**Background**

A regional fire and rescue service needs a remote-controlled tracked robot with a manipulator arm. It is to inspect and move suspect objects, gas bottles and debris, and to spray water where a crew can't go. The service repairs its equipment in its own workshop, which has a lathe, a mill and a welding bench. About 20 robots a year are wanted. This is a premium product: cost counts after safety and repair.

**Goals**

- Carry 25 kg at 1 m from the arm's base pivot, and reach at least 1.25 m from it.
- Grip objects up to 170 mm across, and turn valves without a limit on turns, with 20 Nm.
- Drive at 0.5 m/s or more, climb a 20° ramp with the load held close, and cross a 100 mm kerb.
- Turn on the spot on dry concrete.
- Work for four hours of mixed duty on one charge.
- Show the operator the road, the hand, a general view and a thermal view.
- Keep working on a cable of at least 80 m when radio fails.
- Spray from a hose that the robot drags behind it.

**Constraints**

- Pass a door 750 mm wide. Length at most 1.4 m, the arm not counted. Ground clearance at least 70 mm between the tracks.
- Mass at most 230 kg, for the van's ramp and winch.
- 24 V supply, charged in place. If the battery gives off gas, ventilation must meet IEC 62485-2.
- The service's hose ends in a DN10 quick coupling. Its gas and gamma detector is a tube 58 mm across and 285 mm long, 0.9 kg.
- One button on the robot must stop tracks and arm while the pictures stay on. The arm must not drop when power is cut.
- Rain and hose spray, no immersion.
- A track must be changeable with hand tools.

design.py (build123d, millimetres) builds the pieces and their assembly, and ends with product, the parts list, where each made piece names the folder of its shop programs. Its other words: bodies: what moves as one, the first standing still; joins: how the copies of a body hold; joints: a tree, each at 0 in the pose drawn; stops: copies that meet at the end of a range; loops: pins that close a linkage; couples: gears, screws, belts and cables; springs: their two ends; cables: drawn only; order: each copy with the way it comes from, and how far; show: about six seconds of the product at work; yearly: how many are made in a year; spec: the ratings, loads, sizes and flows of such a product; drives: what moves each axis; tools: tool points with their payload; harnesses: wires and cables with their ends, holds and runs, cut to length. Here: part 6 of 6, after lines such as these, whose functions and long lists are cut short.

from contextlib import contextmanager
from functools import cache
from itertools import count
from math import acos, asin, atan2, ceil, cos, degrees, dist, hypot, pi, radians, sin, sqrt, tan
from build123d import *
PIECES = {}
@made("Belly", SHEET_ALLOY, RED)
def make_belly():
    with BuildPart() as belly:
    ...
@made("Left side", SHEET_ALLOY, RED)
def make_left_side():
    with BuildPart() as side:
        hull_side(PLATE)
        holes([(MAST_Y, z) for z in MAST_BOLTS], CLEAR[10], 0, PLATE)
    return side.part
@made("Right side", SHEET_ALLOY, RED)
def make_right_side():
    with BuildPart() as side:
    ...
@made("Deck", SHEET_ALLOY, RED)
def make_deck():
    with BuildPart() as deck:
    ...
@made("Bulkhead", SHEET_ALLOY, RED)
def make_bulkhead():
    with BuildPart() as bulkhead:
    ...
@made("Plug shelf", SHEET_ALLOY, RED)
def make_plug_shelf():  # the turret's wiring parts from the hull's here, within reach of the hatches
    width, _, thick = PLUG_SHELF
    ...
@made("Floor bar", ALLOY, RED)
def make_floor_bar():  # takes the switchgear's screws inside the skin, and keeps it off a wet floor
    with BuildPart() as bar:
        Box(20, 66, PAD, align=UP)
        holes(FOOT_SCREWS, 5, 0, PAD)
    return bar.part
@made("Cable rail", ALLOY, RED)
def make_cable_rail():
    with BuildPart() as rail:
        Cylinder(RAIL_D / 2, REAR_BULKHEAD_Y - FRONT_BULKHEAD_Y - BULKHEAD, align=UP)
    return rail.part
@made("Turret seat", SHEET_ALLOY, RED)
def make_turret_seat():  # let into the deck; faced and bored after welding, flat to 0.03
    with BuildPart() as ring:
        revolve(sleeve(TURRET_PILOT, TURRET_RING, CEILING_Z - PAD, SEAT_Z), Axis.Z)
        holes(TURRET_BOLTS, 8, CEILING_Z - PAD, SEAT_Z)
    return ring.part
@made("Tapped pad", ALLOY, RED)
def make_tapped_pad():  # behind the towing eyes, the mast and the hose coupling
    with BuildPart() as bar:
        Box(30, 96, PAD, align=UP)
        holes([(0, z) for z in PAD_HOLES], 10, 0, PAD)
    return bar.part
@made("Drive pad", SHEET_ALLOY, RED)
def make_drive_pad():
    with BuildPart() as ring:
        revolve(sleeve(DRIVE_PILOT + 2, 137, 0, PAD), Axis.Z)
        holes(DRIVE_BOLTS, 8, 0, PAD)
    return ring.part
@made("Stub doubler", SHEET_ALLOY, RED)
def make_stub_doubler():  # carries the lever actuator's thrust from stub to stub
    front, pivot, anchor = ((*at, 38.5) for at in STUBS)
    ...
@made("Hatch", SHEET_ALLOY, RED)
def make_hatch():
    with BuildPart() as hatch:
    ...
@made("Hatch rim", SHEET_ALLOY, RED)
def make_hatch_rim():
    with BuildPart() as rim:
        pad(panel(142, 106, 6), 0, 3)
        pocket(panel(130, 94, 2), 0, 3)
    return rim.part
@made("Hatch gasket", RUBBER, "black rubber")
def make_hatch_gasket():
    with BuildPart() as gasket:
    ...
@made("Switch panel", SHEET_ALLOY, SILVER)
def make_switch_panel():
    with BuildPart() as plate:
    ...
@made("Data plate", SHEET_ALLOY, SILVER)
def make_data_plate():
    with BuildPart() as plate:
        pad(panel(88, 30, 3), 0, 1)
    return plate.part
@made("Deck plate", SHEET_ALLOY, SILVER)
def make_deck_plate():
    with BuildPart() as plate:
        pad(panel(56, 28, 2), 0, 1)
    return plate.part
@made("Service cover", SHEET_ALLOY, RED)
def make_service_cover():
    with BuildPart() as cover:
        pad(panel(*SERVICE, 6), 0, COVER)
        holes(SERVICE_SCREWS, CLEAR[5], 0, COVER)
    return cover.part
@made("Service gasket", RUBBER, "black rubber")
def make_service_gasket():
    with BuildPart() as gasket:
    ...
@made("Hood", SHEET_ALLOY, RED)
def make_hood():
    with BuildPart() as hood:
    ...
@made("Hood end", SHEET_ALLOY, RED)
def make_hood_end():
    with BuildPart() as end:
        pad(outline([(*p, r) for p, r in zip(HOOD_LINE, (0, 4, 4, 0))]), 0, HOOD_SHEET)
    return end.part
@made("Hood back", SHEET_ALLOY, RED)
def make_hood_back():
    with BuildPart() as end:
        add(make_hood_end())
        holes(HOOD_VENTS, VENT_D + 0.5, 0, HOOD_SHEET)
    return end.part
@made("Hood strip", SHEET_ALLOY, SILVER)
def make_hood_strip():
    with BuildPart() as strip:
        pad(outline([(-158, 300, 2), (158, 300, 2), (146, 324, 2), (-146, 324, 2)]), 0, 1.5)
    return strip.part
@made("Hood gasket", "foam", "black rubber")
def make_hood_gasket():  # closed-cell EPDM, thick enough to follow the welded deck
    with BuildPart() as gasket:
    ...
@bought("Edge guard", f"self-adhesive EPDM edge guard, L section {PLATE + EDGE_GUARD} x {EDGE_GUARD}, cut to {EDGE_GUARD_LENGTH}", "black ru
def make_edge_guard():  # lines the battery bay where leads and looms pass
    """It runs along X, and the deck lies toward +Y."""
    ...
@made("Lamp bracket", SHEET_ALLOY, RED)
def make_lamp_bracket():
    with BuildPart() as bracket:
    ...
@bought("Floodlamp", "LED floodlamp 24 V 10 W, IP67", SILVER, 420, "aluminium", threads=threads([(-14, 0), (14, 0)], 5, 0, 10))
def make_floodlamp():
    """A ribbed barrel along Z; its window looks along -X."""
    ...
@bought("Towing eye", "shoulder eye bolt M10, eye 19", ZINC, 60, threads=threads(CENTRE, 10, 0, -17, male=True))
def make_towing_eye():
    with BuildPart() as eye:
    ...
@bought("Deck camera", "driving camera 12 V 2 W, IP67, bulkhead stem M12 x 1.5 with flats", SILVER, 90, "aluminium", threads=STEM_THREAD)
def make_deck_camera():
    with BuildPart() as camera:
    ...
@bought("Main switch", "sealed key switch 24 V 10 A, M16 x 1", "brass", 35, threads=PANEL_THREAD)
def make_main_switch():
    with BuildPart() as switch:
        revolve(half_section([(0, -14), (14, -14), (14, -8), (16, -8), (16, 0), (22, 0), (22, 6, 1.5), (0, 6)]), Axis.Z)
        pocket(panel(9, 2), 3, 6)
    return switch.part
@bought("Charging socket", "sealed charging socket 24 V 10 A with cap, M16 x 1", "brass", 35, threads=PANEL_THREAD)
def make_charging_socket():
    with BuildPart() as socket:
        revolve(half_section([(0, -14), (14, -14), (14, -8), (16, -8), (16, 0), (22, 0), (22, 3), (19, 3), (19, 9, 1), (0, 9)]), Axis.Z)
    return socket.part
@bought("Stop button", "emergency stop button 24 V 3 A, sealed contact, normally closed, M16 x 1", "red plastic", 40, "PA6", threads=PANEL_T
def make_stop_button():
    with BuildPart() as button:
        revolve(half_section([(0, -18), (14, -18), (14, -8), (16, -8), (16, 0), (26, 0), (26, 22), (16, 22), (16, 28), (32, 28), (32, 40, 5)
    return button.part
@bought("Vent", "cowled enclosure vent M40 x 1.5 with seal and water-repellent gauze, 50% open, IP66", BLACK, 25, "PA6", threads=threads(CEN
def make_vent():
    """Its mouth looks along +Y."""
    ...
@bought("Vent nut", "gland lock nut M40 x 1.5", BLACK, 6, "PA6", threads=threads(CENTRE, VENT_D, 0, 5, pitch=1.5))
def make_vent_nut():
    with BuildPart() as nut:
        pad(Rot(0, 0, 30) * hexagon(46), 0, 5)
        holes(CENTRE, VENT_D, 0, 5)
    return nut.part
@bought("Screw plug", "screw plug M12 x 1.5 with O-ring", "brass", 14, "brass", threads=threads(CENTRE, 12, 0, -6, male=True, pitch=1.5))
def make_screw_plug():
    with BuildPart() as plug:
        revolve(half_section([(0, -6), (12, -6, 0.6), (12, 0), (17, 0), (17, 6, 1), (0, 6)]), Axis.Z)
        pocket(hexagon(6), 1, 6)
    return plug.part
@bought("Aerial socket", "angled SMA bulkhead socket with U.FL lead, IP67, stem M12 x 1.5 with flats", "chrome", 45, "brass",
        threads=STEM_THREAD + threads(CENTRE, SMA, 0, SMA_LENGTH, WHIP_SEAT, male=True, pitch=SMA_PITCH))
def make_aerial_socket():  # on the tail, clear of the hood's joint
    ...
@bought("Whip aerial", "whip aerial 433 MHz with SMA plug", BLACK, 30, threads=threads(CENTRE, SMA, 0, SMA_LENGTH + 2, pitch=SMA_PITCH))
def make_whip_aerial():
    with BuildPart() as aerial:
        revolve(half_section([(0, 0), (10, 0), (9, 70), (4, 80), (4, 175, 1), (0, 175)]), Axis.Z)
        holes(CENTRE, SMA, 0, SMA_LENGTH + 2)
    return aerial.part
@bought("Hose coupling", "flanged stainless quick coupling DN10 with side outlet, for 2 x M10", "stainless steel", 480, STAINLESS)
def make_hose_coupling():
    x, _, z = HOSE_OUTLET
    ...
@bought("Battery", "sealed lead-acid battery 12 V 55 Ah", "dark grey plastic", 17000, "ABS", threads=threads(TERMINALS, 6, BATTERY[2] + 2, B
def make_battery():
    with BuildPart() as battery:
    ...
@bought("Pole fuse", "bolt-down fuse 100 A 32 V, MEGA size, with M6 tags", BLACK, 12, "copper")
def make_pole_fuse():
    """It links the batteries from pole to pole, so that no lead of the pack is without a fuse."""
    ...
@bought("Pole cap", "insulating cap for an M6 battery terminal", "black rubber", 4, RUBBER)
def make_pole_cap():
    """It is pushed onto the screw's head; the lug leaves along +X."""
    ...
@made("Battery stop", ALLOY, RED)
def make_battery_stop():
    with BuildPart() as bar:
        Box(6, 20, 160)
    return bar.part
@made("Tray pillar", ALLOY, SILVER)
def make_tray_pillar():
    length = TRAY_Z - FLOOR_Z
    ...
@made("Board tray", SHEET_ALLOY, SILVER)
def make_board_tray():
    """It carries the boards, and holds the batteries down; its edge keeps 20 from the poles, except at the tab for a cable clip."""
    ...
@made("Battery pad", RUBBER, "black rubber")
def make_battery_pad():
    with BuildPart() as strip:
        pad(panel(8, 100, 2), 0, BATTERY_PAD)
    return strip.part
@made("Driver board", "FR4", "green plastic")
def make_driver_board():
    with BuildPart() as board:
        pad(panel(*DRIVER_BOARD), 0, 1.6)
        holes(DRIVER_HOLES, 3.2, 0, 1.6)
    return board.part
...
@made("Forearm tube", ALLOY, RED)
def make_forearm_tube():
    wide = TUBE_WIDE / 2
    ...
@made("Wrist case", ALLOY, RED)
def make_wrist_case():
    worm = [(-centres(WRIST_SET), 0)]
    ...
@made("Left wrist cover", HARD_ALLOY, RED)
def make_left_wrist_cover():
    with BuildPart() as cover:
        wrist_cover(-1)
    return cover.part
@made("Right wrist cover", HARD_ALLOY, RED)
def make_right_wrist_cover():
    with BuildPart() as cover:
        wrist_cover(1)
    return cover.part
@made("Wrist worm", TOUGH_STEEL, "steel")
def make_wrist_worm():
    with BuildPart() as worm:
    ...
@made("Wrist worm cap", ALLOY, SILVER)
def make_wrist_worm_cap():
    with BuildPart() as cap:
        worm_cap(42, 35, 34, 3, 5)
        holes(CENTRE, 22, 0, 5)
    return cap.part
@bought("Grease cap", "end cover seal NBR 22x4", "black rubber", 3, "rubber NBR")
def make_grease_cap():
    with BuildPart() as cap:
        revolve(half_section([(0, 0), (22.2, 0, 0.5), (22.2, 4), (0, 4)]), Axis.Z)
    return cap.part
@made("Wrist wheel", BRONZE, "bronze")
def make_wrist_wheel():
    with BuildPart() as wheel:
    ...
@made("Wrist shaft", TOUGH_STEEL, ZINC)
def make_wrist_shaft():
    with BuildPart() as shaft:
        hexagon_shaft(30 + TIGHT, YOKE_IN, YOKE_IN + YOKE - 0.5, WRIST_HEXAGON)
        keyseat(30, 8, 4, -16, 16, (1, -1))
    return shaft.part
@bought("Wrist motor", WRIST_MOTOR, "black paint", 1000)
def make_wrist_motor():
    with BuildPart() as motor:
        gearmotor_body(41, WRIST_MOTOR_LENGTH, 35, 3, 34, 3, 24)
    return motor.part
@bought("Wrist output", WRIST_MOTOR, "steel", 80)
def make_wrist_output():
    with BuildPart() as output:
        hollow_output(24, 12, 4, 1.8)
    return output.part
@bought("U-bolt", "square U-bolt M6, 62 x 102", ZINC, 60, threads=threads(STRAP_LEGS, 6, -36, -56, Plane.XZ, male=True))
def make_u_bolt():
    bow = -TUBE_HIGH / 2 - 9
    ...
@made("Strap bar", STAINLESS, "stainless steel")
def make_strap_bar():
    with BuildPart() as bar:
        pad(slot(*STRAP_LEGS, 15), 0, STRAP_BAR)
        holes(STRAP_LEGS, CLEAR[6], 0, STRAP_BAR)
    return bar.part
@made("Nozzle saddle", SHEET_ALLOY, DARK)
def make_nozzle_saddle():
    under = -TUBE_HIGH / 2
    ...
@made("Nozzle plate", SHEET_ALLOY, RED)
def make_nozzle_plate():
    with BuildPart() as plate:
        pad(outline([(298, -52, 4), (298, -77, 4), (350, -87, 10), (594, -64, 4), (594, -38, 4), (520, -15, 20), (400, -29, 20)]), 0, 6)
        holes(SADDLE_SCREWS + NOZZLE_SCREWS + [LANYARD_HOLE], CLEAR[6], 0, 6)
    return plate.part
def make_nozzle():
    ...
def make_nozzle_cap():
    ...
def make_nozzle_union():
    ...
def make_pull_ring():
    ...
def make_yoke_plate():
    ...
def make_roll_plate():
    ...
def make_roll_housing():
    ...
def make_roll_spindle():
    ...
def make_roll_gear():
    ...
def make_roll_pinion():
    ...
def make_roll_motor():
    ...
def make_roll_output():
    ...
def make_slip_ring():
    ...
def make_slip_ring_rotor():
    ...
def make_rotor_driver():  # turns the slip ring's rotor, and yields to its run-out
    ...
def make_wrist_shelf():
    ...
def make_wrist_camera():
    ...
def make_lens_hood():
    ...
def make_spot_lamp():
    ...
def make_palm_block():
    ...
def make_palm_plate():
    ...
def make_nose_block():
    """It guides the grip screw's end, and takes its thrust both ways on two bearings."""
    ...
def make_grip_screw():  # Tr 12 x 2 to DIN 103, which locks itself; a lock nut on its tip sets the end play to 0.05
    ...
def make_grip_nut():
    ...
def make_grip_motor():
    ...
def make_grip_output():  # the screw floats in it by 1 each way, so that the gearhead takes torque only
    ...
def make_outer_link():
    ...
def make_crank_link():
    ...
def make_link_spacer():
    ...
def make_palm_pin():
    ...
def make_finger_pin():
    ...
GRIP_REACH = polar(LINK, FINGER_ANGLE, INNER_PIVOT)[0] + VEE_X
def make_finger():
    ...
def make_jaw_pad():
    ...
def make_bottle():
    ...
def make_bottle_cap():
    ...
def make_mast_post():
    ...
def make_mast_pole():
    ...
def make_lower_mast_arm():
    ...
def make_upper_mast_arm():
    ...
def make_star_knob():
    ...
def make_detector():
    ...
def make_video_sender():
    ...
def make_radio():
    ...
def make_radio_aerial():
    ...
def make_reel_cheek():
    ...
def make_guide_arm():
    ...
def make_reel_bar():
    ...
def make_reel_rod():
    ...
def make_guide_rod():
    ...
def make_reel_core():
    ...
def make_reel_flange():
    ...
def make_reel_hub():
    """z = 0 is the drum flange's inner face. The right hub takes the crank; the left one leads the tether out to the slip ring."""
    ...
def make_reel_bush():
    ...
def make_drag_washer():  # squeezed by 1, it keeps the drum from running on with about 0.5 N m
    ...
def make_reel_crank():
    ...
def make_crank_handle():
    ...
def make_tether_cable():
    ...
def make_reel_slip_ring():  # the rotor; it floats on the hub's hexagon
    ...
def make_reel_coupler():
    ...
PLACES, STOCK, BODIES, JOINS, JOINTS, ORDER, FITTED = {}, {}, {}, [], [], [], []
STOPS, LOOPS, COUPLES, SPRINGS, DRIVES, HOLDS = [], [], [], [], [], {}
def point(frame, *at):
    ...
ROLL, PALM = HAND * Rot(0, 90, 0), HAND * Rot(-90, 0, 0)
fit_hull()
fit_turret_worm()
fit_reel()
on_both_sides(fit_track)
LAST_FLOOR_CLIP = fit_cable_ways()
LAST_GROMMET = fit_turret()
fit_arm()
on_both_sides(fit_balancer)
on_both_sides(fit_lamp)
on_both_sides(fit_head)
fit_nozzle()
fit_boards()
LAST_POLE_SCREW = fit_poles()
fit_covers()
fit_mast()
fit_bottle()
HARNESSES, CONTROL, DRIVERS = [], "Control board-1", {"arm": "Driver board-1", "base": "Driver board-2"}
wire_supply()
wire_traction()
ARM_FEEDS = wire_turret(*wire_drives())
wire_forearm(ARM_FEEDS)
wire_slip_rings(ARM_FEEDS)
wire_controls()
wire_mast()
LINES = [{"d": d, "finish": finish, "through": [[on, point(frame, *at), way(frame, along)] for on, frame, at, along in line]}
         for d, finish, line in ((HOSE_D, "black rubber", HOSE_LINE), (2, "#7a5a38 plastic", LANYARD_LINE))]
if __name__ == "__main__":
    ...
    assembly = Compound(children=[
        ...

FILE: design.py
        *[place * make_nozzle() for place in PLACES["Nozzle"]],  # Nozzle
        *[place * make_nozzle_cap() for place in PLACES["Nozzle cap"]],  # Nozzle cap
        *[place * make_nozzle_union() for place in PLACES["Nozzle union"]],  # Nozzle union
        *[place * make_pull_ring() for place in PLACES["Pull ring"]],  # Pull ring
        *[place * make_yoke_plate() for place in PLACES["Yoke plate"]],  # Yoke plate
        *[place * make_roll_plate() for place in PLACES["Roll plate"]],  # Roll plate
        *[place * make_roll_housing() for place in PLACES["Roll housing"]],  # Roll housing
        *[place * make_roll_spindle() for place in PLACES["Roll spindle"]],  # Roll spindle
        *[place * make_roll_gear() for place in PLACES["Roll gear"]],  # Roll gear
        *[place * make_roll_pinion() for place in PLACES["Roll pinion"]],  # Roll pinion
        *[place * make_roll_motor() for place in PLACES["Roll motor"]],  # Roll motor
        *[place * make_roll_output() for place in PLACES["Roll output"]],  # Roll output
        *[place * make_slip_ring() for place in PLACES["Slip ring"]],  # Slip ring
        *[place * make_slip_ring_rotor() for place in PLACES["Slip ring rotor"]],  # Slip ring rotor
        *[place * make_rotor_driver() for place in PLACES["Rotor driver"]],  # Rotor driver
        *[place * make_wrist_shelf() for place in PLACES["Wrist shelf"]],  # Wrist shelf
        *[place * make_wrist_camera() for place in PLACES["Wrist camera"]],  # Wrist camera
        *[place * make_lens_hood() for place in PLACES["Lens hood"]],  # Lens hood
        *[place * make_spot_lamp() for place in PLACES["Spot lamp"]],  # Spot lamp
        *[place * make_palm_block() for place in PLACES["Palm block"]],  # Palm block
        *[place * make_palm_plate() for place in PLACES["Palm plate"]],  # Palm plate
        *[place * make_nose_block() for place in PLACES["Nose block"]],  # Nose block
        *[place * make_grip_screw() for place in PLACES["Grip screw"]],  # Grip screw
        *[place * make_grip_nut() for place in PLACES["Grip nut"]],  # Grip nut
        *[place * make_grip_motor() for place in PLACES["Grip motor"]],  # Grip motor
        *[place * make_grip_output() for place in PLACES["Grip output"]],  # Grip output
        *[place * make_outer_link() for place in PLACES["Outer link"]],  # Outer link

        *[place * make_crank_link() for place in PLACES["Crank link"]],  # Crank link
        *[place * make_link_spacer() for place in PLACES["Link spacer"]],  # Link spacer
        *[place * make_palm_pin() for place in PLACES["Palm pin"]],  # Palm pin
        *[place * make_finger_pin() for place in PLACES["Finger pin"]],  # Finger pin
        *[place * make_finger() for place in PLACES["Finger"]],  # Finger
        *[place * make_jaw_pad() for place in PLACES["Jaw pad"]],  # Jaw pad
        *[place * make_bottle() for place in PLACES["Bottle"]],  # Bottle
        *[place * make_bottle_cap() for place in PLACES["Bottle cap"]],  # Bottle cap
        *[place * make_mast_post() for place in PLACES["Mast post"]],  # Mast post
        *[place * make_mast_pole() for place in PLACES["Mast pole"]],  # Mast pole
        *[place * make_lower_mast_arm() for place in PLACES["Lower mast arm"]],  # Lower mast arm
        *[place * make_upper_mast_arm() for place in PLACES["Upper mast arm"]],  # Upper mast arm
        *[place * make_star_knob() for place in PLACES["Star knob"]],  # Star knob
        *[place * make_detector() for place in PLACES["Detector"]],  # Detector
        *[place * make_video_sender() for place in PLACES["Video sender"]],  # Video sender
        *[place * make_radio() for place in PLACES["Radio"]],  # Radio
        *[place * make_radio_aerial() for place in PLACES["Radio aerial"]],  # Radio aerial
        *[place * make_reel_cheek() for place in PLACES["Reel cheek"]],  # Reel cheek
        *[place * make_guide_arm() for place in PLACES["Guide arm"]],  # Guide arm
        *[place * make_reel_bar() for place in PLACES["Reel bar"]],  # Reel bar
        *[place * make_reel_rod() for place in PLACES["Reel rod"]],  # Reel rod
        *[place * make_guide_rod() for place in PLACES["Guide rod"]],  # Guide rod
        *[place * make_reel_core() for place in PLACES["Reel core"]],  # Reel core
        *[place * make_reel_flange() for place in PLACES["Reel flange"]],  # Reel flange
        *[place * make_reel_hub() for place in PLACES["Reel hub"]],  # Reel hub
        *[place * make_reel_bush() for place in PLACES["Reel bush"]],  # Reel bush
        *[place * make_drag_washer() for place in PLACES["Drag washer"]],  # Drag washer
        *[place * make_reel_crank() for place in PLACES["Reel crank"]],  # Reel crank
        *[place * make_crank_handle() for place in PLACES["Crank handle"]],  # Crank handle
        *[place * make_tether_cable() for place in PLACES["Tether cable"]],  # Tether cable
        *[place * make_reel_slip_ring() for place in PLACES["Reel slip ring"]],  # Reel slip ring
        *[place * make_reel_coupler() for place in PLACES["Reel coupler"]],  # Reel coupler
        *[place * STOCK["O-ring 14x2"]() for place in PLACES["O-ring 14x2"]],  # O-ring 14x2
        *[place * STOCK["Thin nut M12x1.5"]() for place in PLACES["Thin nut M12x1.5"]],  # Thin nut M12x1.5
        *[place * STOCK["Cap screw M10x20"]() for place in PLACES["Cap screw M10x20"]],  # Cap screw M10x20
        *[place * STOCK["Cable clip 16x20"]() for place in PLACES["Cable clip 16x20"]],  # Cable clip 16x20
        *[place * STOCK["Button screw M4x6"]() for place in PLACES["Button screw M4x6"]],  # Button screw M4x6
        *[place * STOCK["Cable clip 16x10"]() for place in PLACES["Cable clip 16x10"]],  # Cable clip 16x10
        *[place * STOCK["Gland M12 for 4"]() for place in PLACES["Gland M12 for 4"]],  # Gland M12 for 4
        *[place * STOCK["Cap screw M5x20"]() for place in PLACES["Cap screw M5x20"]],  # Cap screw M5x20
        *[place * STOCK["Sunk screw M10x50"]() for place in PLACES["Sunk screw M10x50"]],  # Sunk screw M10x50
        *[place * STOCK["Cable clip 4x9"]() for place in PLACES["Cable clip 4x9"]],  # Cable clip 4x9
        *[place * STOCK["Cable clip 10x9"]() for place in PLACES["Cable clip 10x9"]],  # Cable clip 10x9
        *[place * STOCK["Key 4x4x20"]() for place in PLACES["Key 4x4x20"]],  # Key 4x4x20
        *[place * STOCK["Bearing 6004 inner"]() for place in PLACES["Bearing 6004 inner"]],  # Bearing 6004 inner
        *[place * STOCK["Bearing 6004 outer"]() for place in PLACES["Bearing 6004 outer"]],  # Bearing 6004 outer
        *[place * STOCK["Shim pack 30x42"]() for place in PLACES["Shim pack 30x42"]],  # Shim pack 30x42
        *[place * STOCK["Cap screw M4x16"]() for place in PLACES["Cap screw M4x16"]],  # Cap screw M4x16
        *[place * STOCK["Sealing washer 9x14x1"]() for place in PLACES["Sealing washer 9x14x1"]],  # Sealing washer 9x14x1
        *[place * STOCK["Cap screw M8x20"]() for place in PLACES["Cap screw M8x20"]],  # Cap screw M8x20
        *[place * STOCK["Cap screw M5x25"]() for place in PLACES["Cap screw M5x25"]],  # Cap screw M5x25
        *[place * STOCK["Sunk screw M4x12"]() for place in PLACES["Sunk screw M4x12"]],  # Sunk screw M4x12
        *[place * STOCK["Sunk screw M4x16"]() for place in PLACES["Sunk screw M4x16"]],  # Sunk screw M4x16
        *[place * STOCK["Button screw M4x8"]() for place in PLACES["Button screw M4x8"]],  # Button screw M4x8
        *[place * STOCK["Sunk screw M4x8"]() for place in PLACES["Sunk screw M4x8"]],  # Sunk screw M4x8
        *[place * STOCK["Button screw M5x12"]() for place in PLACES["Button screw M5x12"]],  # Button screw M5x12
        *[place * STOCK["Bolt M8x20"]() for place in PLACES["Bolt M8x20"]],  # Bolt M8x20
        *[place * STOCK["Set screw M5x10"]() for place in PLACES["Set screw M5x10"]],  # Set screw M5x10
        *[place * STOCK["O-ring 103x2"]() for place in PLACES["O-ring 103x2"]],  # O-ring 103x2
        *[place * STOCK["Bearing 6206 inner"]() for place in PLACES["Bearing 6206 inner"]],  # Bearing 6206 inner
        *[place * STOCK["Bearing 6206 outer"]() for place in PLACES["Bearing 6206 outer"]],  # Bearing 6206 outer
        *[place * STOCK["Seal 40x62x7"]() for place in PLACES["Seal 40x62x7"]],  # Seal 40x62x7
        *[place * STOCK["Key 6x6x28"]() for place in PLACES["Key 6x6x28"]],  # Key 6x6x28
        *[place * STOCK["Sealing washer 7x11x1"]() for place in PLACES["Sealing washer 7x11x1"]],  # Sealing washer 7x11x1
        *[place * STOCK["Cap screw M6x30"]() for place in PLACES["Cap screw M6x30"]],  # Cap screw M6x30
        *[place * STOCK["Cap screw M8x25"]() for place in PLACES["Cap screw M8x25"]],  # Cap screw M8x25
        *[place * STOCK["Cap screw M8x30"]() for place in PLACES["Cap screw M8x30"]],  # Cap screw M8x30
        *[place * STOCK["Pivot pin 10"]() for place in PLACES["Pivot pin 10"]],  # Pivot pin 10
        *[place * STOCK["Circlip 10"]() for place in PLACES["Circlip 10"]],  # Circlip 10
        *[place * STOCK["Bearing 6202 inner"]() for place in PLACES["Bearing 6202 inner"]],  # Bearing 6202 inner
        *[place * STOCK["Bearing 6202 outer"]() for place in PLACES["Bearing 6202 outer"]],  # Bearing 6202 outer
        *[place * STOCK["Dome nut M10"]() for place in PLACES["Dome nut M10"]],  # Dome nut M10
        *[place * STOCK["Cap screw M10x65"]() for place in PLACES["Cap screw M10x65"]],  # Cap screw M10x65
        *[place * STOCK["Lock nut M10"]() for place in PLACES["Lock nut M10"]],  # Lock nut M10
        *[place * STOCK["Bush 25x30x20"]() for place in PLACES["Bush 25x30x20"]],  # Bush 25x30x20
        *[place * STOCK["Spring pin 8x50"]() for place in PLACES["Spring pin 8x50"]],  # Spring pin 8x50
        *[place * STOCK["Guide bush 36x40x20"]() for place in PLACES["Guide bush 36x40x20"]],  # Guide bush 36x40x20
        *[place * STOCK["Wiper 36x44x4"]() for place in PLACES["Wiper 36x44x4"]],  # Wiper 36x44x4
        *[place * STOCK["Spring pin 6x45"]() for place in PLACES["Spring pin 6x45"]],  # Spring pin 6x45
        *[place * STOCK["Pivot pin 12"]() for place in PLACES["Pivot pin 12"]],  # Pivot pin 12
        *[place * STOCK["Circlip 12"]() for place in PLACES["Circlip 12"]],  # Circlip 12
        *[place * STOCK["Cap screw M10x70"]() for place in PLACES["Cap screw M10x70"]],  # Cap screw M10x70
        *[place * STOCK["Cap screw M10x25"]() for place in PLACES["Cap screw M10x25"]],  # Cap screw M10x25
        *[place * STOCK["Washer 7x22x2"]() for place in PLACES["Washer 7x22x2"]],  # Washer 7x22x2
        *[place * STOCK["Cap screw M6x16"]() for place in PLACES["Cap screw M6x16"]],  # Cap screw M6x16
        *[place * STOCK["Key 8x7x22"]() for place in PLACES["Key 8x7x22"]],  # Key 8x7x22
        *[place * STOCK["Cap screw M6x45"]() for place in PLACES["Cap screw M6x45"]],  # Cap screw M6x45
        *[place * STOCK["Bolt M10x25"]() for place in PLACES["Bolt M10x25"]],  # Bolt M10x25
        *[place * STOCK["Cable clip 10x20"]() for place in PLACES["Cable clip 10x20"]],  # Cable clip 10x20
        *[place * STOCK["Cable clip 10x10"]() for place in PLACES["Cable clip 10x10"]],  # Cable clip 10x10
        *[place * STOCK["Cable clip 14x10"]() for place in PLACES["Cable clip 14x10"]],  # Cable clip 14x10
        *[place * STOCK["Cable clip 4x10"]() for place in PLACES["Cable clip 4x10"]],  # Cable clip 4x10
        *[place * STOCK["Cable clip 7x10"]() for place in PLACES["Cable clip 7x10"]],  # Cable clip 7x10
        *[place * STOCK["Dowel 5x16"]() for place in PLACES["Dowel 5x16"]],  # Dowel 5x16
        *[place * STOCK["Dowel 10x32"]() for place in PLACES["Dowel 10x32"]],  # Dowel 10x32
        *[place * STOCK["Seal 208x219x4"]() for place in PLACES["Seal 208x219x4"]],  # Seal 208x219x4
        *[place * STOCK["Bearing RA20013 inner"]() for place in PLACES["Bearing RA20013 inner"]],  # Bearing RA20013 inner
        *[place * STOCK["Bearing RA20013 outer"]() for place in PLACES["Bearing RA20013 outer"]],  # Bearing RA20013 outer
        *[place * STOCK["O-ring 240x2"]() for place in PLACES["O-ring 240x2"]],  # O-ring 240x2
        *[place * STOCK["Cap screw M6x70"]() for place in PLACES["Cap screw M6x70"]],  # Cap screw M6x70
        *[place * STOCK["Key 12x8x50"]() for place in PLACES["Key 12x8x50"]],  # Key 12x8x50
        *[place * STOCK["Shim 40x47x4"]() for place in PLACES["Shim 40x47x4"]],  # Shim 40x47x4
        *[place * STOCK["Bearing 6908 inner"]() for place in PLACES["Bearing 6908 inner"]],  # Bearing 6908 inner
        *[place * STOCK["Bearing 6908 outer"]() for place in PLACES["Bearing 6908 outer"]],  # Bearing 6908 outer
        *[place * STOCK["Sunk screw M5x25"]() for place in PLACES["Sunk screw M5x25"]],  # Sunk screw M5x25
        *[place * STOCK["Key 5x5x25"]() for place in PLACES["Key 5x5x25"]],  # Key 5x5x25
        *[place * STOCK["Bearing 7205 inner"]() for place in PLACES["Bearing 7205 inner"]],  # Bearing 7205 inner
        *[place * STOCK["Bearing 7205 outer"]() for place in PLACES["Bearing 7205 outer"]],  # Bearing 7205 outer
        *[place * STOCK["Shim pack 42x52"]() for place in PLACES["Shim pack 42x52"]],  # Shim pack 42x52
        *[place * STOCK["Button screw M6x20"]() for place in PLACES["Button screw M6x20"]],  # Button screw M6x20
        *[place * STOCK["Cap screw M5x16"]() for place in PLACES["Cap screw M5x16"]],  # Cap screw M5x16
        *[place * STOCK["Cable clip 14x9"]() for place in PLACES["Cable clip 14x9"]],  # Cable clip 14x9
        *[place * STOCK["Cap screw M5x12"]() for place in PLACES["Cap screw M5x12"]],  # Cap screw M5x12
        *[place * STOCK["Grommet 16x12"]() for place in PLACES["Grommet 16x12"]],  # Grommet 16x12
        *[place * STOCK["Cap screw M8x35"]() for place in PLACES["Cap screw M8x35"]],  # Cap screw M8x35
        *[place * STOCK["Bush 16x20x15"]() for place in PLACES["Bush 16x20x15"]],  # Bush 16x20x15
        *[place * STOCK["Sunk screw M4x25"]() for place in PLACES["Sunk screw M4x25"]],  # Sunk screw M4x25
        *[place * STOCK["Bearing 6005 inner"]() for place in PLACES["Bearing 6005 inner"]],  # Bearing 6005 inner
        *[place * STOCK["Bearing 6005 outer"]() for place in PLACES["Bearing 6005 outer"]],  # Bearing 6005 outer
        *[place * STOCK["Key 8x7x32"]() for place in PLACES["Key 8x7x32"]],  # Key 8x7x32
        *[place * STOCK["Shim 30x35x2"]() for place in PLACES["Shim 30x35x2"]],  # Shim 30x35x2
        *[place * STOCK["Bearing 6906 inner"]() for place in PLACES["Bearing 6906 inner"]],  # Bearing 6906 inner
        *[place * STOCK["Bearing 6906 outer"]() for place in PLACES["Bearing 6906 outer"]],  # Bearing 6906 outer
        *[place * STOCK["Bearing 7202 inner"]() for place in PLACES["Bearing 7202 inner"]],  # Bearing 7202 inner
        *[place * STOCK["Bearing 7202 outer"]() for place in PLACES["Bearing 7202 outer"]],  # Bearing 7202 outer
        *[place * STOCK["Shim pack 25x35"]() for place in PLACES["Shim pack 25x35"]],  # Shim pack 25x35
        *[place * STOCK["Cap screw M3x12"]() for place in PLACES["Cap screw M3x12"]],  # Cap screw M3x12
        *[place * STOCK["Sunk screw M5x10"]() for place in PLACES["Sunk screw M5x10"]],  # Sunk screw M5x10
        *[place * STOCK["Cable clip 8x9"]() for place in PLACES["Cable clip 8x9"]],  # Cable clip 8x9
        *[place * STOCK["Cable clip 8x20"]() for place in PLACES["Cable clip 8x20"]],  # Cable clip 8x20
        *[place * STOCK["Sunk screw M5x20"]() for place in PLACES["Sunk screw M5x20"]],  # Sunk screw M5x20
        *[place * STOCK["Key 4x4x14"]() for place in PLACES["Key 4x4x14"]],  # Key 4x4x14
        *[place * STOCK["Cap screw M3x16"]() for place in PLACES["Cap screw M3x16"]],  # Cap screw M3x16
        *[place * STOCK["Bearing 6909 inner"]() for place in PLACES["Bearing 6909 inner"]],  # Bearing 6909 inner
        *[place * STOCK["Bearing 6909 outer"]() for place in PLACES["Bearing 6909 outer"]],  # Bearing 6909 outer
        *[place * STOCK["Key 6x6x14"]() for place in PLACES["Key 6x6x14"]],  # Key 6x6x14
        *[place * STOCK["Circlip 45"]() for place in PLACES["Circlip 45"]],  # Circlip 45
        *[place * STOCK["Washer M5"]() for place in PLACES["Washer M5"]],  # Washer M5
        *[place * STOCK["Cap screw M5x35"]() for place in PLACES["Cap screw M5x35"]],  # Cap screw M5x35
        *[place * STOCK["Sunk screw M3x12"]() for place in PLACES["Sunk screw M3x12"]],  # Sunk screw M3x12
        *[place * STOCK["Cap screw M5x40"]() for place in PLACES["Cap screw M5x40"]],  # Cap screw M5x40
        *[place * STOCK["Thrust bearing 8x21x4"]() for place in PLACES["Thrust bearing 8x21x4"]],  # Thrust bearing 8x21x4
        *[place * STOCK["Lock nut M8"]() for place in PLACES["Lock nut M8"]],  # Lock nut M8
        *[place * STOCK["E-clip 6"]() for place in PLACES["E-clip 6"]],  # E-clip 6
        *[place * STOCK["Sunk screw M5x16"]() for place in PLACES["Sunk screw M5x16"]],  # Sunk screw M5x16
        *[place * STOCK["Sunk screw M4x10"]() for place in PLACES["Sunk screw M4x10"]],  # Sunk screw M4x10
        *[place * STOCK["Button screw M4x12"]() for place in PLACES["Button screw M4x12"]],  # Button screw M4x12
        *[place * STOCK["Pivot pin 16"]() for place in PLACES["Pivot pin 16"]],  # Pivot pin 16
        *[place * STOCK["Circlip 16"]() for place in PLACES["Circlip 16"]],  # Circlip 16
        *[place * STOCK["Cap screw M5x30"]() for place in PLACES["Cap screw M5x30"]],  # Cap screw M5x30
        *[place * STOCK["Sunk screw M8x20"]() for place in PLACES["Sunk screw M8x20"]],  # Sunk screw M8x20
        *[place * STOCK["Washer M8"]() for place in PLACES["Washer M8"]],  # Washer M8
        *[place * STOCK["Cap screw M8x40"]() for place in PLACES["Cap screw M8x40"]],  # Cap screw M8x40
        *[place * STOCK["Button screw M5x10"]() for place in PLACES["Button screw M5x10"]],  # Button screw M5x10
        *[place * STOCK["Button screw M4x10"]() for place in PLACES["Button screw M4x10"]],  # Button screw M4x10
        *[place * STOCK["Cap screw M4x65"]() for place in PLACES["Cap screw M4x65"]],  # Cap screw M4x65
        *[place * STOCK["Button screw M5x16"]() for place in PLACES["Button screw M5x16"]],  # Button screw M5x16
        *[place * STOCK["Button screw M6x10"]() for place in PLACES["Button screw M6x10"]],  # Button screw M6x10
        *[place * STOCK["Button screw M6x16"]() for place in PLACES["Button screw M6x16"]],  # Button screw M6x16
        *[place * STOCK["Button screw M6x12"]() for place in PLACES["Button screw M6x12"]],  # Button screw M6x12
        *[place * STOCK["Wing nut M6"]() for place in PLACES["Wing nut M6"]],  # Wing nut M6
        *[place * STOCK["Stand-off"]() for place in PLACES["Stand-off"]],  # Stand-off
        *[place * STOCK["Cable clip 7x20"]() for place in PLACES["Cable clip 7x20"]],  # Cable clip 7x20
        *[place * STOCK["Cap screw M3x6"]() for place in PLACES["Cap screw M3x6"]],  # Cap screw M3x6
        *[place * STOCK["Cap screw M6x12"]() for place in PLACES["Cap screw M6x12"]],  # Cap screw M6x12
        *[place * STOCK["Cap screw M6x10"]() for place in PLACES["Cap screw M6x10"]],  # Cap screw M6x10
        *[place * STOCK["Set screw M6x10"]() for place in PLACES["Set screw M6x10"]],  # Set screw M6x10
    ])

product = {
    "name": "Tracked EOD and fire-service manipulator robot",
    "yearly": 20,

    "pieces": PIECES,
    "bodies": BODIES,
    "joins": JOINS,
    "joints": JOINTS,
    "stops": STOPS,
    "loops": LOOPS,
    "couples": COUPLES,
    "springs": SPRINGS,
    "drives": DRIVES,
    # 25 kg is rated at working reach, 1000 from the shoulder, where it is under 60% of the tipping load. From the joints' encoders and currents and
    # its tilt sensor, the controller stops outward moves at 70% of the tipping load: 18 kg at full reach ahead, on the level.
    # With the shoulder laid back past 125 degrees it bars slewing toward the mast.
    # Slewed past 85 degrees it keeps the shoulder above 18, so that the elbow's actuator clears the floodlamps.
    "tools": [{"on": "Palm block-1", "at": point(PALM, GRIP_REACH, 0, 0), "payload_kg": 25}],
    # BATTERY, 24 V 55 Ah, 100 A fuse on the poles between the two batteries: feeds the contactor (80 A fuse), CONTROL and the charging socket (10 A fuse).
    # DRIVES, 24 V behind the contactor, whose coil the main switch, the stop button and the controller each cut:
    #   60 A slow fuse, Traction feed: traction driver; Traction loom to both motors (20 A each, 48 A for 10 s), their brakes and encoders.
    #   20 A fuse, Base feed: Driver board-2; Drives loom to levers (2.5 A) and turret (3.8 A, brake), on by the Turret loom to shoulder (8.3 A, brake); their sensors.
    #   20 A fuse, Arm feed: Driver board-1; Drives and Turret looms to elbow (6.3 A, brake), on by the Pitch lead to pitch (3.8 A, brake), by the Hand loom
    #     to roll (1.7 A, brake), their sensors, and by slip ring to grip (1.3 A).
    #   Each bridge has a slow fuse of its own: 10 A for shoulder and elbow (1.3 mm2, 15 A), 3.5 A for grip (AWG24, 3.8 A) and right lever, 5 A for the rest (0.5 mm2, 6.7 A).
    #   VB, 1.5 A fuse on each driver board: its brakes.
    # CONTROL, 24 V, 5 A fuse, main switch, Left loom: control board, where each output has its fuse:
    #   VSTOP, 1 A: stop button and contactor coil. VLAMP, 2 A: floodlamps (0.4 A each) by the Left and Right looms.
    #   +12VL and +12VR, 2 A each, Drives and Turret looms: a camera head each, with its serial line; by the Hand loom, wrist camera (L) and spot lamp (R).
    #   +12VM, 2 A: radio, detector and reel coupler (all on CAN) and video sender by the Mast loom; deck camera by the Left loom.
    "harnesses": HARNESSES,
    "cables": LINES,
    "order": ORDER,
    "show": [
        {"move": {"left track": 300, "right track": 300, "left camera pan": 45, "right camera pan": -45, "left camera tilt": 25, "right camera tilt": 25}, "seconds": 1.5},
        {"move": {"turret": 50, "shoulder": 20, "elbow": -25, "wrist pitch": 5, "left camera pan": -15, "right camera pan": 15, "left camera tilt": -20, "right camera tilt": -20}, "seconds": 1.5},
        {"move": {"shoulder": -30, "elbow": -24, "wrist pitch": -41, "wrist roll": 90}, "seconds": 2},
        {"move": {"grip": 20}, "seconds": 1},
    ],
    "spec": {"grams": 200000, "volts": 24, "run_hours": 4},
}
